Subject: Rover for our indoor sand field

We run a university sand field where staff and students study how wheels grip loose soil. We need a four-wheel lunar rover testbed: unmanned, battery-electric, with every wheel driven. We expect to order two a year.

During a run we must record the forces and moments at each wheel. All four wheels must stay on the ground when any one stands 300 mm higher than the other three, and rocks 100 mm high must pass between the wheels. The rover has to turn on the spot, drive at 0.2 m/s, climb a 15° sand slope and stay there with the power off. It uses our 130/70-8 tyres with tubes (386 mm across, 118 mm wide, 8-inch beads), run at 1 bar and never over 2. We also want to bolt on experimental wheels of our own.

It carries 10 kg of instruments inside the body and runs for two hours at an average of 600 W. One person should be able to change the battery in ten minutes. The field is dry, so IP20 is enough for the body, but fine sand must stay out of the joints at the wheels. People will lean a hand on the lid, say 100 N. We need a stop button on the rover and a radio stop.

With its wheels straight it must pass a door 1.7 m wide and stand on a lift platform 1.6 m long. Keep it under 0.9 m high, and under 100 kg without instruments.

This is a premium research tool, and good measurements matter more to us than a low price. A small precision machine shop will build it. At two a year nobody will pay for moulds or press dies, and two fitters do all the assembly.

# The design

**What the sand asks for**

I take 85 kg for the rover and 10 kg for the instruments: 932 N in all, 233 N a wheel. My rough case is half of that, 466 N, on one wheel, with 0.6 of it (280 N) sideways at the tread.

On 15° the weight pulls back with 932 × sin 15° = 241 N. If loose sand costs another fifth of the load, 180 N, the four wheels must push 421 N. At a radius of 193 mm that is 20 N m each.

A rigid frame lifts a wheel as soon as one stands 300 mm high. With springs, that step moves each corner about 75 mm. To keep the load change under a tenth (23 N), the rate must be 0.3 N/mm, and such a spring sags several hundred millimetres under the body. So I use no springs. Two beams rock about the middle of the body, and a differential makes the body take their mean pitch. With a wheelbase of 1,010 mm, a 300 mm step tilts one beam 17° against the other, or 8.6° at each pivot. I allow 20°.

**Beams and differential**

Each wheel stands 299 mm outboard of its beam, so 466 N twists the beam with 139 N m, and 280 N sideways at the tread can add 280 × 0.385 = 108 N m. An open channel of 60 x 40 x 3 would see about 600 MPa in shear and fail. A closed 6061 tube of the same size carries the twist easily, at about 20 MPa. Its bending beside the pivot is 466 × 0.49 = 230 N m, or 27 MPa at the bolt holes. The tube is sawn and routed.

A link bar over the body could tie the beams, but it would cross the lid that I need for access. I put four mitre gears, module 3 with 20 teeth, in a cross box under the floor. Two of them are idlers, so each mesh takes half the torque and the gears put no side load on the rocker shafts. I size everything here for 200 N m a side, which is 396 N of extra load on one wheel. That gives 4 kN at the middle of each tooth face. The key under each side gear then has about 220 MPa on its flank. Its C45 yields above 340 MPa, so it bears a rare knock.

Rubber buffers land at 20°. At 23° a steel peg meets the end of a slot and takes over.

**A corner that can be measured**

Skid steering would plough the sand that is being studied, so every wheel steers. Turning on the spot takes atan(505/492) = 46°, and I give ±60°.

If the steering axis stood over the tyre, the whole stack would start above 386 mm. The knuckle's top face would then lie at 402 mm or higher instead of 281 mm, and beams and body would rise by at least 120 mm. I put the axis inboard. The price is leverage: the tyre's middle is 209 mm from the axis. The drive alone reaches out to 108 mm, so the offset could never be small, and the wheel must roll while it steers.

From the top, a corner has a gearmotor, a strain wave set, a crossed roller bearing, a six-axis force sensor, the knuckle and the wheel drive. The sensor turns with the wheel, so it reads in the wheel's own directions. My rough case puts 97 + 83 = 180 N m on it, and it is rated 250 N m.

Both axes use a 32 mm planetary gearmotor of the same power, which gives 0.46 N m at 1,380 rpm.
- **Wheel, 100 to 1:** about 32 N m after losses, at 13.8 rpm. The driver limits it to 25 N m, with 45 at peak. The need is 20.
- **Steering, 160 to 1:** about 48 N m. It is rated 45, with 90 at peak. A wheel's own pull of 130 N puts 27 N m on it, 49 at peak.

The bad case is a wheel against a rock with the other three pushing: 3 × 130 × 0.209 = 81 N m. A larger steering set would make every corner heavier, so I limit the push instead. The computer takes wheel torque back when the sensor reads 60 N m about the steering axis. At 75 N m the sensor interface opens the stop circuit by itself. The steering brake holds 0.15 × 5.8 × 160 = 139 N m.

The output bearing, 40 x 65 x 10, sees most in steering: 191 N m, equal to about 8 kN against a rating of 10.6 kN. A felt ring in the seam and a double lip seal on a hardened, replaceable track are there to keep sand out.

Housings, flanges and noses are turned from 6061. Bearing seats are cut in the same chucking as the bores that must run true with them. Hubs, hub discs and steering outputs are 7075. Knuckles and corner brackets are milled from the block, because two rovers a year pay for no casting pattern.

**Wheels**

A rim bolted together from two halves would leave the air pressure on its screws, and somebody will undo them one day. I spin two halves from 3 mm 5052 sheet and weld them at the bottom of the well. The tyre is then levered on. Six M8 bolts hold the wheel to a disc with twelve threads on 120 mm and four plain holes on 100 mm, for experimental wheels.

**Body and wiring**

The body is a box of 600 x 770 x 262 mm: 1.5 mm laser-cut sheet on sawn edge profile. For one large lid without support, a flat-plate sum gives more than 20 mm of sag under a hand. Two hoops of angle cut the span to about 250 mm, and the lid into three sections. A 6 mm deck bolts through the floor to the cross box and carries the battery, most of the electronics and eight M6 threads for instruments.

Each side has 13 cables in a bundle 23.4 mm thick. It leaves the wall above the pivot, loops out and enters the beam at the pivot, so rocking only twists the loop. It is gripped at both ends.

**Putting it together**

The joints are built first, and each strain wave set is clocked to 0.03 mm before it is closed. Then the cross pin hangs under the deck, the rockers slide into mesh, and dowels line up the blocks before the screws are tightened. Corners, electronics, walls, lids and wheels follow. The battery lifts straight out through the rear hatch after three captive screws, one plug and four strap screws.

**Against the brief**

- **Wheel forces:** met for range, 180 of 250 N m. Accuracy is to be tested.
- **300 mm step:** met, with 8.6° of 20° used.
- **100 mm rocks:** met on firm ground, with 133 mm under the knuckles. Sinkage comes off that and must stay under 33 mm, to be measured.
- **Turn on the spot:** met, 46° of 60°.
- **0.2 m/s:** met, at 10 of 13.8 rpm.
- **15° slope:** torque is 20 of 25 N m, or 22.5 if the rover weighs 95 kg without instruments. The sand's drag is a guess, to be tested with the grip.
- **Holding without power:** the brakes give 58 N m a wheel, 1,200 N in all against 241. Grip is again to be tested.
- **Tyres and other wheels:** met for size. Each rim is still to be proved at 3 bar with water.
- **10 kg of instruments:** met for weight, 98 N on eight M6 threads. Their sizes are to be asked of the buyer.
- **Two hours:** to be tested. A new, full pack gives 25.9 V × 50 Ah / 600 W = 2.16 h, which leaves little for ageing: at 80% capacity it is 1.7 h, a miss. The pack must grow to about 58 Ah.
- **Battery change:** to be timed. The pack weighs 9.5 kg.
- **IP20:** met, with no opening that takes a 12.5 mm ball. Sand sealing of the joints is to be tested.
- **Hand on the lid:** met by estimate, about 5 mm of give with 36 mm to the highest cable.
- **Stops:** met, button and radio both open a safety relay.
- **Size:** met with the wheels straight, 1,520 of 1,700 wide, 1,396 of 1,600 long and 756 of 900 high. While steering, the tyres sweep to about 1.61 by 1.64 m.
- **Mass:** 85 to 95 kg by estimate against 100, to be summed from the model and weighed.
- **No moulds or dies:** met if the edge profile is stock or milled from angle, not extruded to order.
- **Two fitters:** their hours are still to be worked out.
- **Price:** not costed.

The weak spots are my own choices, and stay open. The steering depends on the torque limit, which is to be proved against a rock. At peak the motor rail draws 47 A and the logic about 5 A more, just over the 50 A main fuse and switch. Before release, either the drivers' joint peak comes down to 45 A or fuse and switch go up to 60 A. Clocking eight strain wave sets takes the fitters' time.

design.py (build123d, millimetres) builds the pieces and their assembly, and ends with product, the parts list, where each made piece names the folder of its shop programs. Its other words: bodies: what moves as one, the first standing still; joins: how the copies of a body hold; joints: a tree, each at 0 in the pose drawn; stops: copies that meet at the end of a range; couples: gears, screws, belts and cables; rolls: how it runs on the floor; cables: drawn only; order: each copy with the way it comes from, and how far; show: about six seconds of the product at work; along: threaded on before the wire is fixed; carries: the load of its use; yearly: how many are made in a year; spec: the ratings, loads, sizes and flows of such a product; drives: what moves each axis; tools: tool points with their payload. Part 1 of 4:

FILE: design.py
"""Four-wheel testbed: two rocker beams on a bevel differential, four steered and driven wheels.

x runs across (the rover's left is +x), y to the rear, z up.
"""
import math
from collections import defaultdict, namedtuple

from build123d import *


# ---------------------------------------------------------------- axes
TYRE_R = 193
PIVOT_Z = 385
STEER_X, STEER_Y = 492, 505
WHEEL_OFFSET = 209  # steering axis to the middle of the tyre
ROCKER_RANGE, STEER_RANGE = 20, 60  # each way
SIDES = (1, -1)
CORNERS = {"front left": (1, -1), "rear left": (1, 1), "front right": (-1, -1), "rear right": (-1, 1)}
FIT, EASY_FIT = 0.04, 0.08  # taken off plain pilots, and off the carrier's boss and the idler housing's
DOWEL_D, DOWEL_L, DOWEL_GRIP = 5, 14, 0.02  # a pressed dowel's hole is reamed this much under
DOWEL_SLOT_W, DOWEL_SLOT_L = DOWEL_D + FIT, DOWEL_D + 1  # for a dowel that only clocks a piece: it points at the pilot or dowel that centres it
EDGE_BREAK = 0.3  # chamfer on the cut edges of panels, plates and beams; they are drawn square
LEAD = 0.5  # lead-in chamfer of pilots and seats
PILOT_H = 2  # of the short pilots

# ---------------------------------------------------------------- holes
PITCH = {3: 0.5, 4: 0.7, 5: 0.8, 6: 1.0, 8: 1.25}
TAP_DRILL = {3: 2.5, 4: 3.3, 5: 4.2, 6: 5.0, 8: 6.8}
CLEARANCE = {3: 3.4, 4: 4.5, 5: 5.5, 6: 6.6, 8: 9.0}
COUNTERBORE = {3: 6, 4: 8, 5: 10, 6: 11, 8: 16}
SINK = 2.24  # ISO 10642 head over the thread's diameter
DRILL_POINT = 0.3  # height of a 118 degree point over its diameter

# A row of like holes. kind: tap, clear, sink, bore (counterbored) or plain; size: the thread, or a plain hole's diameter;
# face: a Plane whose z points out of the metal; spots: (x, y) on it; depth: of thread or hole; head: depth of a counterbore, or of a plain hole's chamfer.
Holes = namedtuple("Holes", "kind size face spots depth blind head ream", defaults=(False, 0, False))


def polar(radius, degrees):
    return radius * math.cos(math.radians(degrees)), radius * math.sin(math.radians(degrees))


def ring(pcd, count, start=0):
    return [polar(pcd / 2, start + 360 * k / count) for k in range(count)]


def grid(xs, ys):
    return [(x, y) for x in xs for y in ys]


def both(size):
    return (-size, size)


def top(z):
    return Plane.XY.offset(z)


def under(z):
    """A face that looks down; its y is the piece's -y."""
    return Plane((0, 0, z), x_dir=(1, 0, 0), z_dir=(0, 0, -1))


def flank(way, at):
    """An upright face that looks along (x, y) = way; its y is the piece's z."""
    return Plane((way[0] * at, way[1] * at, 0), x_dir=(-way[1], way[0], 0), z_dir=(*way, 0))


def drilled_depth(holes):
    """Depth of the full diameter: a blind thread has three pitches of hole under it."""
    return holes.depth + 3 * PITCH[holes.size] if holes.kind == "tap" and holes.blind else holes.depth


# ---------------------------------------------------------------- what the eight joints share
# Joint pieces are drawn about the circular spline's seat (z = 0), with the motor on +z.
RATIOS = {"Steering": 160, "Drive": 100}  # of their strain wave cup sets, all of size 20
SPLINE_OD, SPLINE_W, SPLINE_SPOTS, TEETH_D = 70, 7.5, ring(62, 12), 50.8  # circular spline
CUP_FOOT, CUP_BOSS, CUP_BOSS_H, CUP_BORE, CUP_SPOTS, CUP_ROOM = -21.3, 32, 4.3, 16, ring(24, 8), 54  # flexspline, and the bore round it
WAVE_HUB, WAVE_TOP = 20.9, 12.2  # wave generator
# Four pilots centre a set, each cut to suit its measured mate: spigot and flexspline's pilot for the cup, motor flange and gearhead's pilot for the wave generator
CLOSE_FIT = 0.005  # their play
# With the bearing's own 0.013 the cup runs out 0.023, and with the shaft's own 0.02 the wave generator 0.03; both are clocked before the joint is closed
RUN_OUT = 0.03  # the most that the dial may read against the circular spline's seat
ROLLER_D, ROLLER_OD, ROLLER_W, ROLLER_PITCH = 40, 65, 10, 52  # crossed roller bearing 40 x 65 x 10
ROLLER_DROP = 6  # flexspline's face to the bearing
ROLLER_RELIEF = 56  # fixed faces stay outside this, clear of the inner ring
CLAMP_GAP = 0.3  # left between nose and housing, so that their screws press the spigot on the split outer ring whatever its width
NUT_OD, NUT_T, NUT_PITCH, NUT_PINS = 51, 5, 1, ring(45.5, 6)  # M40 x 1; at 70 N m, with thread locker, it clamps the inner ring with 10 kN
UNDERCUT_D, UNDERCUT_W, THREAD_LEAD = 38.4, 1.6, 0.7  # where that thread ends and starts
SEAL_D, SEAL_OD, SEAL_W = 45, 52, 4  # double lip seal SD 45 x 52 x 4
SEAL_WALL, SEAL_WALL_BORE = 2, 46.4  # the shoulder that it is pressed to
FELT_OD, FELT_T = 56, 2  # ring that keeps sand out of the seam, squeezed 15 %
NOSE_LIP, SEAM = 7, 1.7  # wall before the bearing, and the running gap beyond it
CLAMP_T = 2  # ring under the flexspline's screws
SHIM_T = 0.2  # friction shim under the flexspline: with it the M3 screws hold twice the steering's peak torque
FLANGE_RIM, FLANGE_PLATE, FLANGE_BOSS, FLANGE_ROOM = 6, 4, 42, 36  # motor flange
FLANGE_RELIEF = 1.5  # the cup's rim ends flush with the circular spline: the flange bears on the spline alone, and stands this far off the cup
GEARHEAD_D, GEARHEAD_L, MOTOR_D, MOTOR_L, ENCODER_D, ENCODER_L = 32, 41, 30, 66, 26, 7
GEARHEAD_PILOT, GEARHEAD_SPOTS = 16, ring(26, 4, 45)
BOOT_W, BOOT_H, BOOT_IN, BOOT_OUT = 17, 9, 9, 19  # where a motor's two fixed leads leave its tail
SHAFT_D, SHAFT_KEY = 8, 2
Circlip = namedtuple("Circlip", "root thickness groove lug back grams")  # DIN 471, by shaft
CIRCLIPS = {30: Circlip(28.6, 1.5, 1.6, 5, 3.5, 3.2), 20: Circlip(19, 1.2, 1.3, 4, 2.6, 1.3)}
SPIGOT_D = ROLLER_OD - CLOSE_FIT
OUTPUT_FACE = CUP_FOOT - SHIM_T
ROLLER_TOP = CUP_FOOT - ROLLER_DROP
ROLLER_FOOT = ROLLER_TOP - ROLLER_W
UNDERCUT_Z = ROLLER_TOP - UNDERCUT_W / 2
NOSE_FACE = ROLLER_FOOT - NOSE_LIP
SHOULDER = NOSE_FACE - SEAM  # of the steering output and the hub
TRACK_L = NOSE_LIP + SEAM
MOTOR_FACE = WAVE_TOP + 1 + FLANGE_PLATE
MOTOR_TAIL = MOTOR_FACE + GEARHEAD_L + MOTOR_L + ENCODER_L
BOOT_Z = MOTOR_TAIL - BOOT_H / 2

# ---------------------------------------------------------------- beam and corner bracket
BEAM_W, BEAM_H, BEAM_WALL, BEAM_X = 40, 60, 3, 402
BRACKET_W, BRACKET_TIP, BRACKET_TIP_H = 90, 55, 19
BRACKET_BACK = STEER_X - BEAM_X - BEAM_W / 2  # steering axis to the beam
BRACKET_WALL, BRACKET_BACK_WALL, BRACKET_FLOOR, BRACKET_CORNER = 4, 12, 7, 9
BRACKET_Z = PIVOT_Z - BEAM_H / 2
BEAM_L = 2 * STEER_Y + BRACKET_W
BRACKET_BOLTS, BRACKET_DOWELS = grid(both(28), both(14)), grid(both(14), [0])  # along the beam, and up from its middle
BEAM_PORT, BEAM_WINDOW, KEY_HOLE = 32, 28, 11
BEAM_BRANCH_Y = 405
BEAM_WINDOWS = [-BEAM_BRANCH_Y, -116, -60, 60, 116, BEAM_BRANCH_Y]
INSERT_L, INSERT_H, INSERT_T = 76, 53.5, 6  # nut plate in the beam
BACKING_T = 3  # plate of the same outline under the heads of a bracket's bolts
INSERT_SCREWS, BACKING_SCREWS = ring(49, 2, 150), grid([0], both(18))  # keep these plates in the beam; flange and bracket cover their heads

# ---------------------------------------------------------------- steering
STEER_RATED, STEER_PEAK = 45, 90  # N m at the axis
TRACTION_LIMIT, TRACTION_TRIP = 60, 75  # N m about the axis, read by the force sensor: the wheels' torque is taken back, and the stop circuit opens
CARRIER_D, CARRIER_T, CARRIER_BOSS = 100, 10, 74
CARRIER_TOP = -13.5  # the face under the bracket
CARRIER_FOOT = CARRIER_TOP - CARRIER_T
STEER_SEAT_Z = BRACKET_Z - CARRIER_TOP
NECK_PCD = 82
CARRIER_SPOTS, NECK_SPOTS, NECK_DOWEL_SPOTS = ring(86, 4, 45), ring(NECK_PCD, 8, 22.5), ring(NECK_PCD, 1)
NECK_D, NECK_COLLAR, NECK_COLLAR_T = 78, 88, 6
NECK_DOWEL, NECK_DOWEL_L, NECK_DOWEL_PLAY = 3, 16, 0.1  # pressed flush into the carrier, it lets the neck and its stop slot on one way only
NECK_TOP = CARRIER_FOOT - CLAMP_GAP
# The stop pin beds 3.2 deep in the slot's close-fitting end: 140 MPa at the peak torque, which the traction trip stays under
STOP_R, STOP_PIN, STOP_PIN_L, STOP_SLOT, STOP_DEPTH, STOP_ANGLE = 33.5, 6, 14, 6.2, 4.3, STEER_RANGE + 5
DRUM_D, DRUM_H, DRUM_PILOT = 80, 33, 30  # six-axis force sensor
DRUM_UPPER, DRUM_LOWER = ring(62, 6), ring(45, 4, 45)
DRUM_UPPER_DOWELS, DRUM_LOWER_DOWELS, DRUM_DOWEL_IN = ring(62, 2, 30), ring(45, 2, 90), 5.5  # one of each pair is used
DIAMOND_D, DIAMOND_LAND, DIAMOND_W = 4.99, 1.2, 3.5  # g6 head of the pins that clock the sensor: its lands bear round the circle, and it is relieved toward the pilot
OUTPUT_T = 8.5
OUTPUT_FOOT = SHOULDER - OUTPUT_T
MAGNET_D, MAGNET_T = 6, 3  # for the home switch, with a pole on its flat face
PROBE, PROBE_T, PROBE_AT = 44, 22, (-38, 62)  # accelerometer on the rear left bracket: x from the steering axis, height over its underside
HOME_SPOTS = grid(both(7), [CARRIER_TOP - CARRIER_T / 2])

# ---------------------------------------------------------------- knuckle (origin where the steering and wheel axes cross)
KNUCKLE_R, KNUCKLE_OUT, KNUCKLE_IN, KNUCKLE_TOP = 60, 41, -22, 81
KNUCKLE_BOSS_TOP = STEER_SEAT_Z + OUTPUT_FOOT - DRUM_H - TYRE_R
KNUCKLE_WALL, KNUCKLE_ROOF, KNUCKLE_WEB, KNUCKLE_CORNER, KNUCKLE_BORE = 6, 9, 12, 10.5, 76
CHEEK_KNEE, CHEEK_SLOPE = 52, 22  # height at which the cheeks start to slope, and their angle
LOBE_BLEND = 9
KNUCKLE_SPOTS = ring(91, 6)
TIE_AT = (0, 48)  # x, z of the cable clip on the cheek

# ---------------------------------------------------------------- wheel drive
DRIVE_SEAT_X = 64  # from the steering axis
HOUSING_FACE = DRIVE_SEAT_X - KNUCKLE_OUT
HOUSING_FLANGE, HOUSING_FLANGE_T, HOUSING_D, HOUSING_END = 116, 10, 100, -20
NOSE_D, NOSE_SPOTS = 92, ring(78, 8)
NOSE_TOP = HOUSING_END - CLAMP_GAP
HUB_TURN = 15  # of the hub's screws and the disc's spare holes, from the wheel bolts
HUB_D, HUB_PILOT, HUB_BORE, HUB_BORE_DEPTH, HUB_SPOTS = 62, 30, 22, 60, ring(49, 6, HUB_TURN)
DISC_D, DISC_T, DISC_BOSS, DISC_PILOT, WHEEL_PCD = 140, 12, 10, 94, 120
WHEEL_SPOTS, DISC_THREADS = ring(WHEEL_PCD, 6), ring(WHEEL_PCD, 12)
DISC_CHAMFER = 2  # clears the rim's bend
DISC_SPARE = ring(100, 4, HUB_TURN)  # for other wheels
# The rim's halves are TIG welded all round, at the bottom of the well, into one drop-centre rim: no screw bears the tyre's pressure. At 2 bar the seam and the bends stay
# under 45 MPa, half of what the soft sheet yields at. The seam is dye-tested, and each wheel proved at 3 bar with water before it gets air
RIM_T = 3
RIM_BEND = 2 * RIM_T  # inside radius of every bend, on whichever side it lies
WHEEL_BOLT_L, WHEEL_BOLT_FLANGE, WHEEL_BOLT_HEX, WHEEL_BOLT_H = 16, 17, 13, 8  # M8 flange bolts, class 8.8, through both halves into the disc at 20 N m
HUB_END = DRIVE_SEAT_X - (WHEEL_OFFSET - RIM_T - DISC_T - DISC_BOSS)
# The side of a rim half that shows, from its middle hole to its lip: 8-inch bead seat, 3.75 inches between the flanges.
# The well is 24 deep: with one side of a bead in it, the other side passes the flange.
RIM_LINE = [(DISC_PILOT / 2, RIM_T), (74, RIM_T), (75, 13), (87, 21.5), (88.5, 29.5), (98, 33.5), (98.5, 51), (110, 51.5), (114.5, 57)]
VALVE_D, VALVE_TURN = 8.3, 30
TREAD_PITCHES, TREAD_REPEAT = 44, 4  # round the tyre, and in one segment of its mould
SIPE_W, SIPES = 0.8, ((18, 3.5), (25, 5))  # two along each large block: from the tyre's middle, and depth under its crown; the finer cross cuts are left out

# ---------------------------------------------------------------- cross box and differential
BODY_W, BODY_L, BODY_H, BODY_Z = 600, 770, 262, 436
BOX_W, BOX_FOOT, BOX_T, END_T = 68, -36, 6, 8  # inside width, and the blocks' feet from the pivot axis
BOX_TOP = BODY_Z - PIVOT_Z
BOX_L = BODY_W - 2 * END_T
BOX_SLIT = 1.5  # the long plates stop short of the floor
BLOCK_T = 20
BLOCK_FACES = (BOX_L / 2, 143)  # outboard faces of the two blocks of a side
BLOCK_ROWS = (-29, -7, 17, 39)
BLOCK_BOLT_Y, BLOCK_BOLT_IN = 16, 15  # screws from the deck: across, and in from the outboard face
BLOCK_FOOT_Y = 14
BLOCK_DOWEL_DEPTH = 9  # dowels tie deck and bottom plate to the blocks, and so put the cross pin's two bushes in line
END_SPOTS = [*grid(both(22), [27]), *grid(both(22.5), [-19.5])]
WING_W, WING_KNEE, END_BORE = 204, 29, 42
STOP_PLATE_W, STOP_PLATE_FOOT, STOP_PLATE_T = 66, -29, 8  # shuts the inner bearing in, and has the slot of the hard stop
BALL_D, BALL_OD, BALL_W = 30, 47, 9  # 6906 bearing
PIVOT_FLANGE, PIVOT_FLANGE_T, PIVOT_COLLAR, PIVOT_PILOT, PIVOT_SPOTS = 62, 11, 35, 20, ring(49, 6)
PIVOT_PILOT_L, PIVOT_DOWELS = 7, ring(49, 2, 30)  # the pilot goes on into the beam's insert; the dowels clock the beam
PIVOT_END = BEAM_X - BEAM_W / 2
ROCKER_TORQUE = 200  # N m on each rocker, for which the differential and the stops are sized
LEVER_W, LEVER_R, LEVER_TOP = 36, 24, 49  # rocker stop
LEVER_X = BLOCK_FACES[1] + STOP_PLATE_T + 1 + LEVER_W / 2
BUFFER_D, BUFFER_H, BUFFER_UP = 15, BOX_W / 2 - LEVER_R, 28
PEG_D, PEG_L, PEG_R, PEG_SLOT, PEG_ANGLE = 10, 40, 41, 10.5, ROCKER_RANGE + 3  # the hard stop takes over when a buffer is squeezed 15 %
KEYS = {30: (8, 7, 32, 4, 3.3), 25: (8, 7, 32, 4, 3.3)}  # DIN 6885 A by shaft: width, height, length, depth in shaft and hub
# Two side gears and two idlers, so that each mesh takes half the torque and the rocker shafts no side load. Faces are measured from the cones' apex.
Bevel = namedtuple("Bevel", "bore front hub back")
SIDE_GEAR, IDLER_GEAR = Bevel(25, 24, 45, 62), Bevel(20, 21, 32, 30)  # the idler's hub is a recess
BEVEL_MODULE, BEVEL_TEETH, BEVEL_FACE, BEVEL_HEEL = 3, 20, 15, 34
BEVEL_KEY_AT, BEVEL_SET_SCREW = 44, 50
# A shim or washer lies behind each of the four gears, chosen in steps of 0.1 to give all meshes the same backlash; the lower idler runs in grease on its washer
GEAR_SHIM_D, THRUST_D, THRUST_T, IDLER_PLAY = 35, 28, 1, 0.2
BUSH_OD, BUSH_L, BUSH_FLANGE, BUSH_FLANGE_T, IDLER_COLLAR = 26, 25, 32, 3, 52
FOOT_D, FOOT_OD, FOOT_FLANGE, FOOT_FLANGE_T = 12, 14, 20, 1  # bush in the bottom plate
IDLER_FOOT = IDLER_COLLAR + BUSH_FLANGE_T
IDLER_CLIP = IDLER_COLLAR + BUSH_L + IDLER_PLAY
IDLER_END = 82
HOLDER_D, HOLDER_H, HOLDER_SPIGOT, HOLDER_SPIGOT_L = 12, 8, 6, 5  # aluminium, to keep the angle sensor's magnet away from the steel pin
ANGLE_MAGNET_T, ANGLE_GAP = 2.5, 1.5
IDLER_TOP = IDLER_END + HOLDER_H + ANGLE_GAP
IDLER_HOLE, IDLER_FLANGE, IDLER_FLANGE_T, IDLER_TOWER, IDLER_ROOM = 68, 92, 5, 50, 32
IDLER_SPOTS, ANGLE_SPOTS = ring(80, 4, 45), ring(41, 2)

# ---------------------------------------------------------------- body
PANEL_T, DECK_T = 1.5, 6  # thicknesses
BEAD, BEAD_CHAMFER, RAIL_LEG, RAIL_T, PANEL_GAP, PANEL_CORNER = 6, 2, 18, 3, 0.2, 3
SCREW_LINE = 12  # panel screws, in from the body's edges
CORNER_L, CORNER_H, CORNER_WALL = 38, 28, 6
CORNER_WALL_SCREWS = [(18, SCREW_LINE), (31, SCREW_LINE), (SCREW_LINE, 21)]  # along the wall, and down
CORNER_LID_SCREWS = [(SCREW_LINE, 31), (31, SCREW_LINE)]
END_WALL_SCREWS, END_LID_SCREWS = (-130, 0, 130), (-190, 0, 190)
SIDE_WALL_SCREWS, SIDE_LID_SCREWS = (-238, -117, 0, 117, 238), (-238, -128, -60, 60, 128, 238)
RIB_Y, RIB_LEG, RIB_T = (-117, 140), 30, 3  # two hoops of angle inside
RIB_SCREWS, RIB_TIE_X, RIB_TIE_DOWN = (-103, 0, 103), 275, 25
SEAM_SCREWS, SEAM_EDGE, LID_GAP = (-260, -130, 0, 130, 260), 8, 0.5
HINGE_Y, HINGE_X, HINGE_L, HINGE_LEAF, HINGE_HOLE_X, HINGE_HOLE_Y = 149, (-265, -90, 90, 265), 36, 16, 11, 11
HINGE_PIN_Z, HINGE_T, HINGE_ROOT, HINGE_HEEL = 2.5, 1.2, 2.8, 6.5  # pin's height, leaf's thickness, and from the pin to the leaf and to the tip of the heel that stops it
HATCH_RANGE = 110  # open, the hatch leans on the hinges' heels
THUMB_L, THUMB_LIFT, FERRULE_D, FERRULE_H, FERRULE_HOLE = 6, 5, 7, 10, 4.8  # captive screws: undone, they are the hatch's knobs
BODY_MID, BODY_TOP = BODY_Z + BODY_H / 2, BODY_Z + BODY_H
DECK_W, DECK_L = BODY_W - 2 * RAIL_LEG - 1, BODY_L - 2 * CORNER_L - 2
DECK_Z = BODY_Z + PANEL_T + DECK_T
PORT_D, PORT_Z, GROMMET_D, GROMMET_BORE = 44, 489, 58, 24
FRONT_PORT = (186, 545)
LID_PLUGS, LID_PLUG_HOLE = grid((-207, 0, 207), [-262]), 20
LID_MARKERS = [*grid(both(272), (-361, 0)), (0, 0), (140, 83)]
MARKER_D, MARKER_UP = 19, 16
WALL_UNITS, WALL_UNIT_PITCH = {"front": (-264, 573), "rear": (260, 635)}, 68  # y, z on each side wall

# Rear wall: hole and (x, z) of what it carries.
Fitting = namedtuple("Fitting", "hole spots")
WHITE_AERIALS, BLACK_AERIALS = Fitting(6.5, grid((250, 175), [624])), Fitting(6.5, grid((-240, -165), [624]))  # SMA bulkheads
MAIN_SWITCH, STOP_BUTTON = Fitting(22.3, [(110, 580)]), Fitting(22.3, [(-90, 580)])  # IEC 60947-5-1, 22 mm
CAPPED_SOCKETS = Fitting(16.2, [(205, 565), (205, 500), (-215, 510)])  # M16 panel sockets
POWER_SOCKET, NETWORK_SOCKET = Fitting(20.2, [(110, 502)]), Fitting(20.2, [(-90, 502)])
RECEIVER_AT, RECEIVER_SPOTS = (-55, 650), grid(both(26), [0])
REAR_FITTINGS = (WHITE_AERIALS, BLACK_AERIALS, MAIN_SWITCH, STOP_BUTTON, CAPPED_SOCKETS, POWER_SOCKET, NETWORK_SOCKET)

# ---------------------------------------------------------------- harness
BUNDLE_D = 23.4  # a side's 13 cables, packed tight
# The loop is gripped at both ends, by a clip on the deck and a gland in the beam's port; the bundle squeezes their rubber by a fifth
GRIP_D, LINING_T, CLIP_W, CLIP_BAND = 22, 3.5, 16, 1.5
GLAND_D, GLAND_H, GLAND_IN, GLAND_LIP = 38, 10, 7, 1  # the bundle covers it
LOOP_OUT, LOOP_KNEE, LOOP_DROP = 464, 350, 34  # the loop's outermost x, where it starts to fall, and how far until it turns down
LOOP_BELLY, LOOP_SPREAD = 0.3, 1.3  # where along that fall the cables stand apart between two ties, and by what factor
TIE_W, TIE_T, TIE_X, TIE_FALL, TIE_Z = 3.6, 1.1, 330, 0.62, 423  # three ties on the loop: on the level, along the fall, and on the way down

# ---------------------------------------------------------------- on the deck
# Each duty has a plug of its own size, and a rib off its middle lets it in one way round only
Plug = namedtuple("Plug", "width length duty")
PLUGS = {"Battery plug": Plug(16, 30, "2 poles, 60 A"), "Link plug": Plug(14, 26, "in and out, 60 A"), "Branch plug": Plug(9, 20, "in and out, 15 A"),
         "Supply plug": Plug(10, 16, "2 poles, 15 A"), "Logic plug": Plug(8, 13, "2 poles, 9 A"), "Motor plug": Plug(10, 22, "6 poles, 9 A"),
         "Encoder plug": Plug(7, 18, "10 poles, 2 A"), "Bus plug": Plug(7, 10, "4 poles, 3 A"), "Stop plug": Plug(6, 12, "4 poles, 3 A"), "Coil plug": Plug(9, 9, "4 poles, 3 A"),
         "Button plug": Plug(5, 19, "12 poles, 2 A"), "Sensor plug": Plug(5, 8, "6 poles, 1 A"), "Network plug": Plug(12, 14, "RJ45"), "Trip plug": Plug(6, 15, "8 poles, 2 A")}
PLUG_IN, PLUG_H, PLUG_RIB = 6, 10, (3, 2)
# A cased unit, with an ear at each end of its length (x), turned round where it stands on the right. sockets: the plug that each takes, and its place
Unit = namedtuple("Unit", "length width height spots sockets")
EAR, EAR_T, UNIT_X = 12, 3, 228
DRIVER = Unit(76, 54, 26, [(side * 195, y) for side in SIDES for y in (-100, -163, -226, -289)],
              {"supply": ("Supply plug", -26, 0), "bus": ("Bus plug", -31, 18), "stop": ("Stop plug", -21, -18), "motor": ("Motor plug", 26, -12), "encoder": ("Encoder plug", 26, 13)})
COMPUTER = Unit(160, 76, 52, [(0, -305)],
                {**{f"{use} {side}": (plug, side * 68, y) for side in SIDES for use, plug, y in (("drivers", "Bus plug", 22), ("interface", "Bus plug", 2), ("radio", "Network plug", -20))},
                 "logic": ("Logic plug", 50, -20), "angle": ("Sensor plug", 50, 22), "network": ("Network plug", -50, -20), "relay": ("Bus plug", -50, 2), "inertial": ("Sensor plug", -50, 22)})
INERTIAL = Unit(40, 36, 22, [(0, -72)], {"data": ("Sensor plug", 0, 0)})
RELAY = Unit(76, 45, 30, [(-90, -72)],
             {"logic": ("Logic plug", 28, 0), "button": ("Button plug", 14, 0), "bus": ("Bus plug", 0, -12), "trip": ("Trip plug", 0, 10),
              "stop": ("Stop plug", -14, 0), "coil": ("Coil plug", -28, 0)})
CONVERTER = Unit(56, 96, 28, [(-UNIT_X, 115)], {"supply": ("Supply plug", 16, 0), "logic": ("Logic plug", -16, 0)})
SHUNT = Unit(44, 90, 36, [(-UNIT_X, 225)], {"supply": ("Supply plug", 0, 0)})
CONTACTOR = Unit(50, 52, 58, [(UNIT_X, 95)], {"poles": ("Link plug", 11, 0), "coil": ("Coil plug", -13, 0)})
FUSE = Unit(30, 70, 26, [(UNIT_X, 215)], {"poles": ("Link plug", 0, 0)})
BRANCH_FUSE = Unit(26, 44, 22, [(-UNIT_X, 305), (UNIT_X, 151)], {"poles": ("Branch plug", 0, 0)})  # for the logic, and for the charge socket
DIODE = Unit(26, 36, 16, [(UNIT_X, 290)], {"poles": ("Branch plug", 0, 0)})
DECK_UNITS = {"Servo driver": DRIVER, "Computer": COMPUTER, "Inertial unit": INERTIAL, "Safety relay": RELAY, "Converter": CONVERTER, "Shunt regulator": SHUNT, "Contactor": CONTACTOR,
              "Main fuse": FUSE, "Branch fuse": BRANCH_FUSE, "Charge diode": DIODE}
HARNESS_SPOTS = grid(both(258), [0])  # a clip grips each side's harness before its grommet
BATTERY, BATTERY_Y, BATTERY_SOCKET_X = (300, 130, 156), 226, 115  # it lifts straight out through the hatch
STRAP_W, STRAP_T, STRAP_FOOT, STRAP_Y, STRAP_SPOT = 30, 3, 28, 40, 171
PAD_L, PAD_T, PAD_X = 60, 3, 112
CHOCK_LEG, CHOCK_T, CHOCK_L, CHOCK_SPOTS = 25, 3, 100, grid([16], both(35))
PAYLOAD_Y = 90
PAYLOAD_SPOTS = grid((-150, -50, 50, 150), [PAYLOAD_Y + y for y in both(25)])  # M6, for the instruments
BOARD_W, BOARD_L, BOARD_T, BOARD_Y, STANDOFF_H = 110, 140, 1.6, -178, 10
BOARD_SPOTS = grid(both(BOARD_W / 2 - 5), both(BOARD_L / 2 - 5))
BOARD_CORNER, BOARD_HOLE = 3, 3.2
BOARD_OUTLET_X, BOARD_OUTLETS, BOARD_INLET_Y, BOARD_INLET_PITCH, BOARD_SHUNT_Y = 47, (36, 12, -12, -36), 59, 7.2, 52
VOLTS = 25.9
DECK_WINDOWS = [(0, BATTERY_Y, 250, 100), (0, BOARD_Y, 70, 90)] + [(side * 105, -190, 50, 130) for side in SIDES]


# ================================================================ shared features
def outline(points, plane=Plane.XZ):
    """A closed sketch through the points; on the default plane they are (radius, z) of a turned piece."""
    with BuildSketch(plane) as sketch:
        with BuildLine():
            Polyline(*points, close=True)
        make_face()
    return sketch.sketch


def hole_section(holes):
    """Half section of one hole, from its mouth at z = 0 down."""
    deep, size = drilled_depth(holes), holes.size
    r = {"tap": TAP_DRILL.get(size) if holes.blind else size, "plain": size}.get(holes.kind, CLEARANCE.get(size)) / 2
    if holes.kind == "tap" and holes.blind:
        mouth = [(size / 2, 0), (size / 2, -holes.depth), (r, -holes.depth)]
    elif holes.kind == "sink":
        mouth = [(SINK * size / 2, 0), (r, r - SINK * size / 2)]
    elif holes.kind == "bore":
        mouth = [(COUNTERBORE[size] / 2, 0), (COUNTERBORE[size] / 2, -holes.head), (r, -holes.head)]
    elif holes.head:
        mouth = [(r + holes.head, 0), (r, -holes.head)]
    else:
        mouth = [(r, 0)]
    return [(0, 0), *mouth, (r, -deep), (0, -deep - holes.blind * DRILL_POINT * 2 * r)]


def mouths(holes, sunk=0):
    """The place of each hole, z out of the metal."""
    return [holes.face.location * Pos(x, y, -sunk) for x, y in holes.spots]


def drilling(*rows):
    """The metal that these rows of holes take away."""
    cuts = []
    for holes in rows:
        with BuildPart() as one:
            revolve(outline(hole_section(holes)), axis=Axis.Z)
        cuts += [place * one.part for place in mouths(holes)]
    return cuts


def turned(section, *rows):
    """A turned piece with its rows of holes."""
    with BuildPart() as piece:
        revolve(outline(section), axis=Axis.Z)
        if rows:
            add(drilling(*rows), mode=Mode.SUBTRACT)
    return piece.part


def plate(sketch, thickness, *rows):
    """A piece cut from sheet, lying on z = 0, with the holes that are drilled afterwards."""
    with BuildPart() as piece:
        extrude(sketch, thickness)
        if rows:
            add(drilling(*rows), mode=Mode.SUBTRACT)
    return piece.part


def panel(width, length, corner, *openings, middle=(0, 0)):
    """A rectangle with rounded corners, less round openings given as (diameter, spots)."""
    with BuildSketch() as sheet:
        with Locations(middle):
            RectangleRounded(width, length, corner)
        for diameter, spots in openings:
            with Locations(list(spots)):
                Circle(diameter / 2, mode=Mode.SUBTRACT)
    return sheet.sketch


def groove(shaft, z):
    """A circlip's groove from z up, as points of a section that runs upward."""
    root, width = CIRCLIPS[shaft].root, CIRCLIPS[shaft].groove
    return [(shaft / 2, z), (root / 2, z), (root / 2, z + width), (shaft / 2, z + width)]


def keyseat(shaft, z):
    """The sketch of a key's seat on the +x side of a shaft along z."""
    width, _, length, depth, _ = KEYS[shaft]
    with BuildSketch(flank((1, 0), shaft / 2 - depth)) as seat:
        with Locations((0, z)):
            SlotOverall(length, width, rotation=90)
    return seat.sketch


UP = (Align.CENTER, Align.CENTER, Align.MIN)
DOWN = (Align.CENTER, Align.CENTER, Align.MAX)


# ================================================================ joint pieces, made
# From the shoulder up to the flexspline's pilot, the same on the steering output and the hub: seat of seal track and bearing, undercut, and the nut's thread.
JOURNAL_SECTION = [(ROLLER_D / 2, SHOULDER), (ROLLER_D / 2, UNDERCUT_Z), (UNDERCUT_D / 2, UNDERCUT_Z), (UNDERCUT_D / 2, UNDERCUT_Z + UNDERCUT_W), (ROLLER_D / 2, UNDERCUT_Z + UNDERCUT_W),
                   (ROLLER_D / 2, OUTPUT_FACE - THREAD_LEAD), (ROLLER_D / 2 - THREAD_LEAD, OUTPUT_FACE), ((CUP_BORE - CLOSE_FIT) / 2, OUTPUT_FACE), ((CUP_BORE - CLOSE_FIT) / 2, CUP_FOOT + PILOT_H),
                   ((CUP_BORE - CLOSE_FIT) / 2 - LEAD, CUP_FOOT + PILOT_H + LEAD), (0, CUP_FOOT + PILOT_H + LEAD)]
CUP_HOLES = Holes("tap", 3, top(OUTPUT_FACE), CUP_SPOTS, 8, blind=True)
SPLINE_HOLES = Holes("tap", 3, top(0), SPLINE_SPOTS, 8, blind=True)


def nose_bore_section(mouth):
    """From the mouth down through the bearing's seat and the seal's bore, to the wall that the seal is pressed to."""
    seat, seal, wall, relief = ROLLER_OD / 2, SEAL_OD / 2, SEAL_WALL_BORE / 2, ROLLER_FOOT - 0.5
    return [(seat + LEAD, mouth), (seat, mouth - LEAD), (seat, ROLLER_FOOT), (ROLLER_RELIEF / 2, ROLLER_FOOT), (ROLLER_RELIEF / 2, relief), (seal + LEAD, relief), (seal, relief - LEAD),
            (seal, NOSE_FACE + SEAL_WALL), (wall, NOSE_FACE + SEAL_WALL), (wall, NOSE_FACE + LEAD), (wall + LEAD, NOSE_FACE)]


def housing_bore_section(mouth, face):
    """From the mouth down through the spline's seat and the cup's room, round the spigot that presses the bearing's outer ring, and up to the joint face."""
    seat, spigot = SPLINE_OD / 2, SPIGOT_D / 2
    return [(seat + LEAD, mouth), (seat, mouth - LEAD), (seat, 0), (CUP_ROOM / 2, 0), (CUP_ROOM / 2, CUP_FOOT), (ROLLER_RELIEF / 2, CUP_FOOT), (ROLLER_RELIEF / 2, ROLLER_TOP),
            (spigot - LEAD, ROLLER_TOP), (spigot, ROLLER_TOP + LEAD), (spigot, face)]


def ring_section(bore, outside, length, lead, stock=0):
    """A ring that stands on z = 0, with all four edges chamfered; stock: left on its faces for grinding."""
    r0, r1, z0, z1, cut = bore / 2 - stock, outside / 2 + stock, -stock, length + stock, lead + 2 * stock
    return [(r0 + cut, z0), (r1 - cut, z0), (r1, z0 + cut), (r1, z1 - cut), (r1 - cut, z1), (r0 + cut, z1), (r0, z1 - cut), (r0, z0 + cut)]


def seal_track_section(stock=0):
    return ring_section(ROLLER_D + FIT, SEAL_D, TRACK_L, LEAD, stock)


def make_seal_track():
    """The hard ring that the seal's lips run on, clamped between shoulder and bearing; a worn one is changed."""
    return turned(seal_track_section())


NUT_SECTION = ring_section(ROLLER_D, NUT_OD, NUT_T, 0.2)
NUT_HOLES = Holes("plain", 3, top(NUT_T), NUT_PINS, NUT_T)  # for a pin socket


def make_bearing_nut():
    return turned(NUT_SECTION, NUT_HOLES)


def felt_ring_blank():
    with BuildSketch() as blank:
        Circle(FELT_OD / 2)
        Circle(SEAL_D / 2, mode=Mode.SUBTRACT)
    return blank.sketch


def make_felt_ring():
    return plate(felt_ring_blank(), FELT_T)


FLANGE_R, FLANGE_TOP = (SPLINE_OD - CLOSE_FIT) / 2, SPLINE_W + FLANGE_RIM
FLANGE_SECTION = [(FLANGE_ROOM / 2, SPLINE_W + FLANGE_RELIEF), (CUP_ROOM / 2, SPLINE_W + FLANGE_RELIEF), (CUP_ROOM / 2, SPLINE_W),
                  (FLANGE_R - LEAD, SPLINE_W), (FLANGE_R, SPLINE_W + LEAD), (FLANGE_R, FLANGE_TOP), (FLANGE_BOSS / 2, FLANGE_TOP), (FLANGE_BOSS / 2, MOTOR_FACE - LEAD),
                  (FLANGE_BOSS / 2 - LEAD, MOTOR_FACE), (GEARHEAD_PILOT / 2 + LEAD, MOTOR_FACE), (GEARHEAD_PILOT / 2, MOTOR_FACE - LEAD), (GEARHEAD_PILOT / 2, MOTOR_FACE - FLANGE_PLATE),
                  (FLANGE_ROOM / 2, MOTOR_FACE - FLANGE_PLATE)]
FLANGE_HOLES = {"spline": Holes("bore", 3, top(FLANGE_TOP), SPLINE_SPOTS, FLANGE_RIM, head=3),
                "motor": Holes("sink", 3, under(MOTOR_FACE - FLANGE_PLATE), GEARHEAD_SPOTS, FLANGE_PLATE)}


def make_motor_flange():
    return turned(FLANGE_SECTION, *FLANGE_HOLES.values())


def clamp_ring_blank():
    with BuildSketch() as blank:
        Circle(CUP_BOSS / 2)
        Circle(CUP_BORE / 2 - 1, mode=Mode.SUBTRACT)
        with Locations(CUP_SPOTS):
            Circle(CLEARANCE[3] / 2, mode=Mode.SUBTRACT)
    return blank.sketch


def make_clamp_ring():
    return plate(clamp_ring_blank(), CLAMP_T)


CARRIER_RIM = SPLINE_W + 3
CARRIER_SECTION = [(CARRIER_D / 2 - LEAD, CARRIER_FOOT), (CARRIER_D / 2, CARRIER_FOOT + LEAD), (CARRIER_D / 2, CARRIER_TOP - LEAD), (CARRIER_D / 2 - LEAD, CARRIER_TOP),
                   ((CARRIER_BOSS - EASY_FIT) / 2, CARRIER_TOP), ((CARRIER_BOSS - EASY_FIT) / 2, CARRIER_RIM - LEAD), (CARRIER_BOSS / 2 - LEAD, CARRIER_RIM),
                   *housing_bore_section(CARRIER_RIM, CARRIER_FOOT)]
CARRIER_HOLES = {"spline": SPLINE_HOLES,
                 "neck": Holes("bore", 3, top(CARRIER_TOP), NECK_SPOTS, CARRIER_T, head=4),
                 "dowel": Holes("plain", NECK_DOWEL - DOWEL_GRIP, top(CARRIER_TOP), NECK_DOWEL_SPOTS, CARRIER_T, ream=True),
                 "bracket": Holes("tap", 5, top(CARRIER_TOP), CARRIER_SPOTS, CARRIER_T),
                 "home": Holes("tap", 3, flank((0, 1), BRACKET_W / 2), HOME_SPOTS, 7, blind=True)}


def make_steering_carrier():
    """Holds the circular spline under the bracket; its flange is milled flush with the bracket's sides."""
    with BuildPart() as carrier:
        revolve(outline(CARRIER_SECTION), axis=Axis.Z)
        Box(2 * CARRIER_D, BRACKET_W, CARRIER_D, mode=Mode.INTERSECT)
        add(drilling(*CARRIER_HOLES.values()), mode=Mode.SUBTRACT)
    return carrier.part


NECK_SECTION = [(NECK_D / 2 - LEAD, NOSE_FACE), (NECK_D / 2, NOSE_FACE + LEAD), (NECK_D / 2, NECK_TOP - NECK_COLLAR_T), (NECK_COLLAR / 2 - LEAD, NECK_TOP - NECK_COLLAR_T),
                (NECK_COLLAR / 2, NECK_TOP - NECK_COLLAR_T + LEAD), (NECK_COLLAR / 2, NECK_TOP), *nose_bore_section(NECK_TOP)]
NECK_HOLES = {"carrier": Holes("tap", 3, top(NECK_TOP), NECK_SPOTS, NECK_COLLAR_T),
              "dowel": Holes("plain", NECK_DOWEL + NECK_DOWEL_PLAY, top(NECK_TOP), NECK_DOWEL_SPOTS, NECK_COLLAR_T, ream=True)}


def stop_arc():
    return Edge.make_circle(STOP_R, start_angle=-90 - STOP_ANGLE, end_angle=-90 + STOP_ANGLE)


def make_steering_neck():
    """Seat of the output bearing and its seal, with the arc slot of the steering stop underneath."""
    with BuildPart() as neck:
        revolve(outline(NECK_SECTION), axis=Axis.Z)
        with BuildSketch(top(NOSE_FACE)):
            SlotArc(stop_arc(), STOP_SLOT)
        extrude(amount=STOP_DEPTH, mode=Mode.SUBTRACT)
        add(drilling(*NECK_HOLES.values()), mode=Mode.SUBTRACT)
    return neck.part


OUTPUT_SECTION = [(0, OUTPUT_FOOT - PILOT_H), (DRUM_PILOT / 2 - LEAD, OUTPUT_FOOT - PILOT_H), ((DRUM_PILOT - FIT) / 2, OUTPUT_FOOT - PILOT_H + LEAD), ((DRUM_PILOT - FIT) / 2, OUTPUT_FOOT), (DRUM_D / 2 - LEAD, OUTPUT_FOOT),
                  (DRUM_D / 2, OUTPUT_FOOT + LEAD), (DRUM_D / 2, SHOULDER - LEAD), (DRUM_D / 2 - LEAD, SHOULDER), *JOURNAL_SECTION]
OUTPUT_HOLES = {"flexspline": CUP_HOLES,
                "sensor": Holes("tap", 5, top(SHOULDER), DRUM_UPPER, OUTPUT_T),
                "stop": Holes("plain", STOP_PIN - DOWEL_GRIP, top(SHOULDER), [polar(STOP_R, -90)], OUTPUT_T, ream=True),
                "dowel": Holes("plain", DOWEL_D - DOWEL_GRIP, top(SHOULDER), DRUM_UPPER_DOWELS[:1], OUTPUT_T, ream=True),
                "magnet": Holes("plain", MAGNET_D + 0.1, flank((0, 1), DRUM_D / 2), [(0, SHOULDER - OUTPUT_T / 2)], MAGNET_T + 0.3, blind=True)}


def make_steering_output():
    return turned(OUTPUT_SECTION, *OUTPUT_HOLES.values())


HOUSING_SECTION = [(HOUSING_D / 2 - 1.5, HOUSING_END), (HOUSING_D / 2, HOUSING_END + 1.5), (HOUSING_D / 2, HOUSING_FACE - HOUSING_FLANGE_T),
                   (HOUSING_FLANGE / 2 - 1, HOUSING_FACE - HOUSING_FLANGE_T), (HOUSING_FLANGE / 2, HOUSING_FACE - HOUSING_FLANGE_T + 1), (HOUSING_FLANGE / 2, HOUSING_FACE - LEAD), (HOUSING_FLANGE / 2 - LEAD, HOUSING_FACE),
                   ((KNUCKLE_BORE - FIT) / 2, HOUSING_FACE), ((KNUCKLE_BORE - FIT) / 2, HOUSING_FACE + 4 - LEAD), (KNUCKLE_BORE / 2 - LEAD, HOUSING_FACE + 4),
                   *housing_bore_section(HOUSING_FACE + 4, HOUSING_END)]
HOUSING_HOLES = {"spline": SPLINE_HOLES,
                 "knuckle": Holes("tap", 5, top(HOUSING_FACE), [(y, x) for x, y in KNUCKLE_SPOTS], 10, blind=True),
                 "nose": Holes("tap", 4, under(HOUSING_END), NOSE_SPOTS, 9, blind=True)}


def make_drive_housing():
    return turned(HOUSING_SECTION, *HOUSING_HOLES.values())


NOSE_SECTION = [(NOSE_D / 2 - 2, NOSE_FACE), (NOSE_D / 2, NOSE_FACE + 2), (NOSE_D / 2, NOSE_TOP - 1), (NOSE_D / 2 - 1, NOSE_TOP), *nose_bore_section(NOSE_TOP)]
NOSE_HOLES = Holes("bore", 4, under(NOSE_FACE), NOSE_SPOTS, NOSE_TOP - NOSE_FACE, head=7)


def make_drive_nose():
    return turned(NOSE_SECTION, NOSE_HOLES)


HUB_TIP = HUB_END - 8
HUB_SECTION = [(0, HUB_TIP + HUB_BORE_DEPTH + DRILL_POINT * HUB_BORE), (HUB_BORE / 2, HUB_TIP + HUB_BORE_DEPTH), (HUB_BORE / 2, HUB_TIP), (HUB_PILOT / 2 - LEAD, HUB_TIP), ((HUB_PILOT - FIT) / 2, HUB_TIP + LEAD),
               ((HUB_PILOT - FIT) / 2, HUB_END), (HUB_D / 2 - LEAD, HUB_END), (HUB_D / 2, HUB_END + LEAD), (HUB_D / 2, SHOULDER - LEAD), (HUB_D / 2 - LEAD, SHOULDER), *JOURNAL_SECTION]
HUB_HOLES = {"flexspline": CUP_HOLES,
             "disc": Holes("tap", 6, under(HUB_END), HUB_SPOTS, 13, blind=True)}


def make_hub():
    return turned(HUB_SECTION, *HUB_HOLES.values())


DISC_H = DISC_T + 2 * RIM_T

DISC_SECTION = [(HUB_PILOT / 2 + LEAD, -DISC_BOSS), (HUB_D / 2 - LEAD, -DISC_BOSS), (HUB_D / 2, LEAD - DISC_BOSS), (HUB_D / 2, 0), (DISC_D / 2 - 1, 0), (DISC_D / 2, 1), (DISC_D / 2, DISC_T - DISC_CHAMFER),
                (DISC_D / 2 - DISC_CHAMFER, DISC_T), (DISC_PILOT / 2 - 0.15, DISC_T), (DISC_PILOT / 2 - 0.15, DISC_H - LEAD), (DISC_PILOT / 2 - 0.15 - LEAD, DISC_H), (HUB_PILOT / 2 + LEAD, DISC_H),
                (HUB_PILOT / 2, DISC_H - LEAD), (HUB_PILOT / 2, LEAD - DISC_BOSS)]
DISC_HOLES = {"hub": Holes("bore", 6, top(DISC_H), HUB_SPOTS, DISC_H + DISC_BOSS, head=8),
              "wheel": Holes("tap", 8, top(DISC_T), DISC_THREADS, DISC_T),
              "spare": Holes("plain", 8, top(DISC_H), DISC_SPARE, DISC_H)}


def make_hub_disc():
    return turned(DISC_SECTION, *DISC_HOLES.values())


def rim_line():
    """The side that shows; where a bend's inside lies toward the tyre, this side's radius is a thickness larger."""
    points = [Vector(point) for point in RIM_LINE]
    radii = [RIM_BEND + RIM_T * ((b - a).cross(c - b).Z < 0) for a, b, c in zip(points, points[1:], points[2:])]
    with BuildLine() as line:
        FilletPolyline(*RIM_LINE, radius=radii)
    return line.wire()


def valve_face():
    """In the middle of the cone of the rim's well, looking out of the dish."""
    cone = rim_line().edges().filter_by(GeomType.LINE).sort_by(Axis.X)[2]
    (r, z, _), (out, up, _) = cone @ 0.5, Vector(RIM_LINE[3]) - Vector(RIM_LINE[2])
    return Plane(Rot(0, 0, VALVE_TURN) * Plane((r, 0, z), x_dir=(0, 1, 0), z_dir=(-up, 0, out)).location)


RIM_HOLES = {"wheel": Holes("clear", 8, top(RIM_T), WHEEL_SPOTS, RIM_T),
             "valve": Holes("plain", VALVE_D, valve_face().offset(1), [(0, 0)], RIM_T + 2)}
INNER_RIM_HOLES, OUTER_RIM_HOLES = (RIM_HOLES["wheel"],), (RIM_HOLES["wheel"], RIM_HOLES["valve"])


def rim_half(*rows):
    line = rim_line()
    with BuildPart() as rim:
        with BuildSketch(Plane.XZ):
            with BuildLine():
                add(line)
                offset(amount=RIM_T, side=Side.RIGHT)
            make_face()
        revolve(axis=Axis.Z)
        add(drilling(*rows), mode=Mode.SUBTRACT)
    return rim.part


def make_inner_rim():
    return rim_half(*INNER_RIM_HOLES)


def make_outer_rim():
    return rim_half(*OUTER_RIM_HOLES)


# ================================================================ knuckle, bracket, beam
KNUCKLE_FLOOR = KNUCKLE_OUT - KNUCKLE_WEB
KNUCKLE_CEILING = KNUCKLE_TOP - KNUCKLE_ROOF
CHEEK_FOOT = KNUCKLE_IN + (CHEEK_KNEE + KNUCKLE_R) * math.tan(math.radians(CHEEK_SLOPE))
KNUCKLE_HOLES = {"housing": Holes("sink", 5, flank((-1, 0), -KNUCKLE_FLOOR), KNUCKLE_SPOTS, KNUCKLE_WEB),
                 "sensor": Holes("clear", 5, top(KNUCKLE_BOSS_TOP), DRUM_LOWER, KNUCKLE_BOSS_TOP - KNUCKLE_CEILING),
                 "dowel": Holes("plain", DOWEL_D - DOWEL_GRIP, top(KNUCKLE_BOSS_TOP), DRUM_LOWER_DOWELS[:1], KNUCKLE_BOSS_TOP - KNUCKLE_CEILING, ream=True)}


def horseshoe(radius, height, corner=0):
    """The knuckle's outline seen along the axle: round below, square above."""
    with BuildSketch() as shape:
        Circle(radius)
        Rectangle(2 * radius, height, align=(Align.CENTER, Align.MIN))
        if corner:
            fillet(shape.vertices().group_by(Axis.Y)[-1], corner)
    return shape.sketch


def knuckle_room():
    return Plane.YZ.offset(KNUCKLE_IN) * horseshoe(KNUCKLE_R - KNUCKLE_WALL, KNUCKLE_CEILING, KNUCKLE_CORNER)


def knuckle_roof():
    """The top plate in plan, with the lobe that carries the force sensor."""
    with BuildSketch() as roof:
        with Locations((KNUCKLE_IN, 0)):
            Rectangle(KNUCKLE_OUT - KNUCKLE_IN, 2 * KNUCKLE_R, align=(Align.MIN, Align.CENTER))
        Circle(DRUM_D / 2)
        fillet([v for v in roof.vertices() if abs(v.X - KNUCKLE_IN) < 0.01 and abs(v.Y) < DRUM_D / 2], LOBE_BLEND)
    return roof.sketch


def make_knuckle():
    with BuildPart() as knuckle:
        extrude(Plane.YZ.offset(KNUCKLE_IN) * horseshoe(KNUCKLE_R, KNUCKLE_TOP), KNUCKLE_OUT - KNUCKLE_IN)
        extrude(knuckle_room(), KNUCKLE_FLOOR - KNUCKLE_IN, mode=Mode.SUBTRACT)
        extrude(outline([(KNUCKLE_IN, CHEEK_KNEE), (KNUCKLE_IN, -KNUCKLE_R), (CHEEK_FOOT, -KNUCKLE_R)]), 2 * KNUCKLE_R, both=True, mode=Mode.SUBTRACT)
        extrude(top(KNUCKLE_CEILING) * knuckle_roof(), KNUCKLE_ROOF)
        with Locations((0, 0, KNUCKLE_TOP)):
            Cylinder(DRUM_D / 2, KNUCKLE_BOSS_TOP - KNUCKLE_TOP, align=UP)
        with Locations((0, 0, KNUCKLE_BOSS_TOP)):
            Cylinder((DRUM_PILOT - FIT) / 2, PILOT_H, align=UP)
        chamfer(knuckle.edges().sort_by(Axis.Z)[-1], LEAD)
        with Locations(Plane.YZ.offset(KNUCKLE_OUT)):
            CounterSinkHole(KNUCKLE_BORE / 2, KNUCKLE_BORE / 2 + LEAD, KNUCKLE_WEB, 90)
        add(drilling(*KNUCKLE_HOLES.values()), mode=Mode.SUBTRACT)
    return knuckle.part


BRACKET_KNEE = BRACKET_BACK_WALL - BRACKET_BACK
BRACKET_HOLES = {"carrier": Holes("clear", 5, under(0), CARRIER_SPOTS, BRACKET_FLOOR),
                 "beam": Holes("tap", 6, flank((-1, 0), BRACKET_BACK), [(y, BEAM_H / 2 + z) for y, z in BRACKET_BOLTS], BRACKET_BACK_WALL),
                 "dowel": Holes("plain", DOWEL_D - DOWEL_GRIP, flank((-1, 0), BRACKET_BACK), [(y, BEAM_H / 2 + z) for y, z in BRACKET_DOWELS], BRACKET_BACK_WALL, ream=True)}


def bracket_tray():
    with BuildSketch() as tray:
        with Locations((BRACKET_KNEE, 0)):
            RectangleRounded(BRACKET_TIP - BRACKET_WALL - BRACKET_KNEE, BRACKET_W - 2 * BRACKET_WALL, BRACKET_CORNER, align=(Align.MIN, Align.CENTER))
    return tray.sketch


def make_corner_bracket():
    """A tray with sloping sides; origin on the steering axis, at its underside."""
    with BuildPart() as bracket:
        extrude(outline([(-BRACKET_BACK, 0), (BRACKET_TIP, 0), (BRACKET_TIP, BRACKET_TIP_H), (BRACKET_KNEE, BEAM_H), (-BRACKET_BACK, BEAM_H)]), BRACKET_W / 2, both=True)
        extrude(top(BRACKET_FLOOR) * bracket_tray(), BEAM_H, mode=Mode.SUBTRACT)
        with Locations(under(0)):
            CounterSinkHole(CARRIER_BOSS / 2, CARRIER_BOSS / 2 + LEAD, BRACKET_FLOOR, 90)
        add(drilling(*BRACKET_HOLES.values()), mode=Mode.SUBTRACT)
    return bracket.part


def at_beam_ends(spots):
    return [(end * STEER_Y + y, z) for end in SIDES for y, z in spots]


BEAM_OUTER, BEAM_INNER = flank((1, 0), BEAM_W / 2), flank((-1, 0), BEAM_W / 2)
BEAM_HOLES = {"port": Holes("plain", BEAM_PORT, BEAM_OUTER, [(0, 0)], BEAM_WALL),
              "window": Holes("plain", BEAM_WINDOW, BEAM_OUTER, grid(BEAM_WINDOWS, [0]), BEAM_WALL),
              "bracket": Holes("clear", 6, BEAM_OUTER, at_beam_ends(BRACKET_BOLTS), BEAM_WALL),
              "dowel": Holes("plain", DOWEL_D, BEAM_OUTER, at_beam_ends(BRACKET_DOWELS[:1]), BEAM_WALL, ream=True),
              "backing": Holes("sink", 3, BEAM_OUTER, at_beam_ends(BACKING_SCREWS), BEAM_WALL),
              "pilot": Holes("plain", PIVOT_PILOT, BEAM_INNER, [(0, 0)], BEAM_WALL),
              "end window": Holes("plain", BEAM_WINDOW, BEAM_INNER, at_beam_ends([(0, 0)]), BEAM_WALL),
              "key": Holes("plain", KEY_HOLE, BEAM_INNER, at_beam_ends(BRACKET_BOLTS), BEAM_WALL),
              "pivot": Holes("clear", 6, BEAM_INNER, PIVOT_SPOTS, BEAM_WALL),
              "insert": Holes("sink", 3, BEAM_INNER, INSERT_SCREWS, BEAM_WALL),
              "eye": Holes("clear", 6, top(BEAM_H / 2), grid([0], both(STEER_Y)), BEAM_WALL)}
# Each slot's x runs along it. A bracket's second dowel sits in a slot along the beam, and both of the pivot flange's in slots that point at its pilot
BEAM_SLOTS = {"bracket": [BEAM_OUTER.location * Pos(y, z) for y, z in at_beam_ends(BRACKET_DOWELS[1:])],
              "pivot": [BEAM_INNER.location * Pos(y, z) * Rot(0, 0, math.degrees(math.atan2(z, y))) for y, z in PIVOT_DOWELS]}


def dowel_slot(place):
    with BuildSketch(Plane(place)) as slot:
        SlotOverall(DOWEL_SLOT_L, DOWEL_SLOT_W)
    return slot.sketch


def make_beam():
    """Rectangular tube along y, open at both ends; +x is its outboard wall."""
    with BuildPart() as beam:
        with BuildSketch(Plane.XZ):
            Rectangle(BEAM_W, BEAM_H)
            Rectangle(BEAM_W - 2 * BEAM_WALL, BEAM_H - 2 * BEAM_WALL, mode=Mode.SUBTRACT)
        extrude(amount=BEAM_L / 2, both=True)
        add(drilling(*BEAM_HOLES.values()), mode=Mode.SUBTRACT)
        for place in BEAM_SLOTS["bracket"] + BEAM_SLOTS["pivot"]:
            extrude(dowel_slot(place), -BEAM_WALL, mode=Mode.SUBTRACT)
    return beam.part


INSERT_HOLES = (Holes("tap", 6, under(0), PIVOT_SPOTS, INSERT_T), Holes("tap", 3, under(0), INSERT_SCREWS, INSERT_T))
BACKING_HOLES = Holes("tap", 3, under(0), BACKING_SCREWS, BACKING_T)


def beam_insert_blank():
    return panel(INSERT_L, INSERT_H, 4, (PIVOT_PILOT + 0.4, [(0, 0)]), (DOWEL_D + 1, [(x, -y) for x, y in PIVOT_DOWELS]))


def make_beam_insert():
    return plate(beam_insert_blank(), INSERT_T, *INSERT_HOLES)


def backing_plate_blank():
    return panel(INSERT_L, INSERT_H, 4, (CLEARANCE[6], BRACKET_BOLTS))


def make_backing_plate():
    return plate(backing_plate_blank(), BACKING_T, BACKING_HOLES)


# ================================================================ cross box and differential
# The shaft's z is the distance from the rover's middle.
PIVOT_CLIP = BLOCK_FACES[0] - BALL_W - CIRCLIPS[BALL_D].thickness
PIVOT_FLANGE_IN = PIVOT_END - PIVOT_FLANGE_T
GEAR_SEAT = (SIDE_GEAR.bore - FIT) / 2
PIVOT_SECTION = [(0, SIDE_GEAR.front), (GEAR_SEAT - LEAD, SIDE_GEAR.front), (GEAR_SEAT, SIDE_GEAR.front + LEAD), (GEAR_SEAT, SIDE_GEAR.back + THRUST_T), (BALL_D / 2 - 1, SIDE_GEAR.back + THRUST_T),
                 (BALL_D / 2 - 1, BLOCK_FACES[1] - BLOCK_T), (BALL_D / 2, BLOCK_FACES[1] - BLOCK_T + 3), *groove(BALL_D, PIVOT_CLIP), (BALL_D / 2, BLOCK_FACES[0]),
                 (PIVOT_COLLAR / 2, BLOCK_FACES[0]), (PIVOT_COLLAR / 2, PIVOT_FLANGE_IN - 1), (PIVOT_COLLAR / 2 + 1, PIVOT_FLANGE_IN), (PIVOT_FLANGE / 2 - 1, PIVOT_FLANGE_IN), (PIVOT_FLANGE / 2, PIVOT_FLANGE_IN + 1),
                 (PIVOT_FLANGE / 2, PIVOT_END - LEAD), (PIVOT_FLANGE / 2 - LEAD, PIVOT_END), ((PIVOT_PILOT - FIT) / 2, PIVOT_END), ((PIVOT_PILOT - FIT) / 2, PIVOT_END + PIVOT_PILOT_L - LEAD),
                 (PIVOT_PILOT / 2 - LEAD, PIVOT_END + PIVOT_PILOT_L), (0, PIVOT_END + PIVOT_PILOT_L)]
PIVOT_HOLES = {"beam": Holes("clear", 6, top(PIVOT_END), [(y, x) for x, y in PIVOT_SPOTS], PIVOT_FLANGE_T),
               "dowel": Holes("plain", DOWEL_D - DOWEL_GRIP, top(PIVOT_END), [(y, x) for x, y in PIVOT_DOWELS], PIVOT_FLANGE_T, ream=True)}
PIVOT_KEYS = ((SIDE_GEAR.bore, BEVEL_KEY_AT), (BALL_D, LEVER_X))


def make_pivot_shaft():
    with BuildPart() as shaft:
        revolve(outline(PIVOT_SECTION), axis=Axis.Z)
        for diameter, z in PIVOT_KEYS:
            extrude(keyseat(diameter, z), diameter / 2, mode=Mode.SUBTRACT)
        add(drilling(*PIVOT_HOLES.values()), mode=Mode.SUBTRACT)
    return shaft.part


# A block lies with its outboard face on z = 0 and y up.
BLOCK_HOLES = {"end plate": Holes("tap", 5, top(0), END_SPOTS, BLOCK_T),
               "left": Holes("tap", 4, flank((-1, 0), BOX_W / 2), [(-row, -BLOCK_T / 2) for row in BLOCK_ROWS], 7.2, blind=True),
               "right": Holes("tap", 4, flank((1, 0), BOX_W / 2), [(row, -BLOCK_T / 2) for row in BLOCK_ROWS], 7.2, blind=True),
               "deck": Holes("tap", 5, flank((0, 1), BOX_TOP), grid(both(BLOCK_BOLT_Y), [-BLOCK_BOLT_IN]), 11.5, blind=True),
               "bottom": Holes("tap", 4, flank((0, -1), -BOX_FOOT), grid(both(BLOCK_FOOT_Y), [-BLOCK_T / 2]), 7.2, blind=True)}
BLOCK_DOWELS = {"deck": Holes("plain", DOWEL_D, flank((0, 1), BOX_TOP), [(0, -BLOCK_BOLT_IN)], BLOCK_DOWEL_DEPTH, blind=True, ream=True),
                "bottom": Holes("plain", DOWEL_D, flank((0, -1), -BOX_FOOT), [(0, -BLOCK_T / 2)], BLOCK_DOWEL_DEPTH, blind=True, ream=True)}


def make_bearing_block():
    with BuildPart() as block:
        with Locations((0, BOX_FOOT, 0)):
            Box(BOX_W, BOX_TOP - BOX_FOOT, BLOCK_T, align=(Align.CENTER, Align.MIN, Align.MAX))
        Hole(END_BORE / 2)
        CounterSinkHole(BALL_OD / 2, BALL_OD / 2 + LEAD, BALL_W, 90)
        add(drilling(*BLOCK_HOLES.values(), *BLOCK_DOWELS.values()), mode=Mode.SUBTRACT)
    return block.part


END_HOLES = Holes("sink", 5, top(END_T), END_SPOTS, END_T)


def end_plate_blank():
    foot, low = BOX_W / 2 + BOX_T, BOX_FOOT - BOX_T
    with BuildSketch() as blank:
        Polygon((foot, low), (WING_W / 2, WING_KNEE), (WING_W / 2, BOX_TOP), (-WING_W / 2, BOX_TOP), (-WING_W / 2, WING_KNEE), (-foot, low), align=None)
        fillet(blank.vertices(), 1)
        Circle(END_BORE / 2, mode=Mode.SUBTRACT)
    return blank.sketch


def make_end_plate():
    return plate(end_plate_blank(), END_T, END_HOLES)
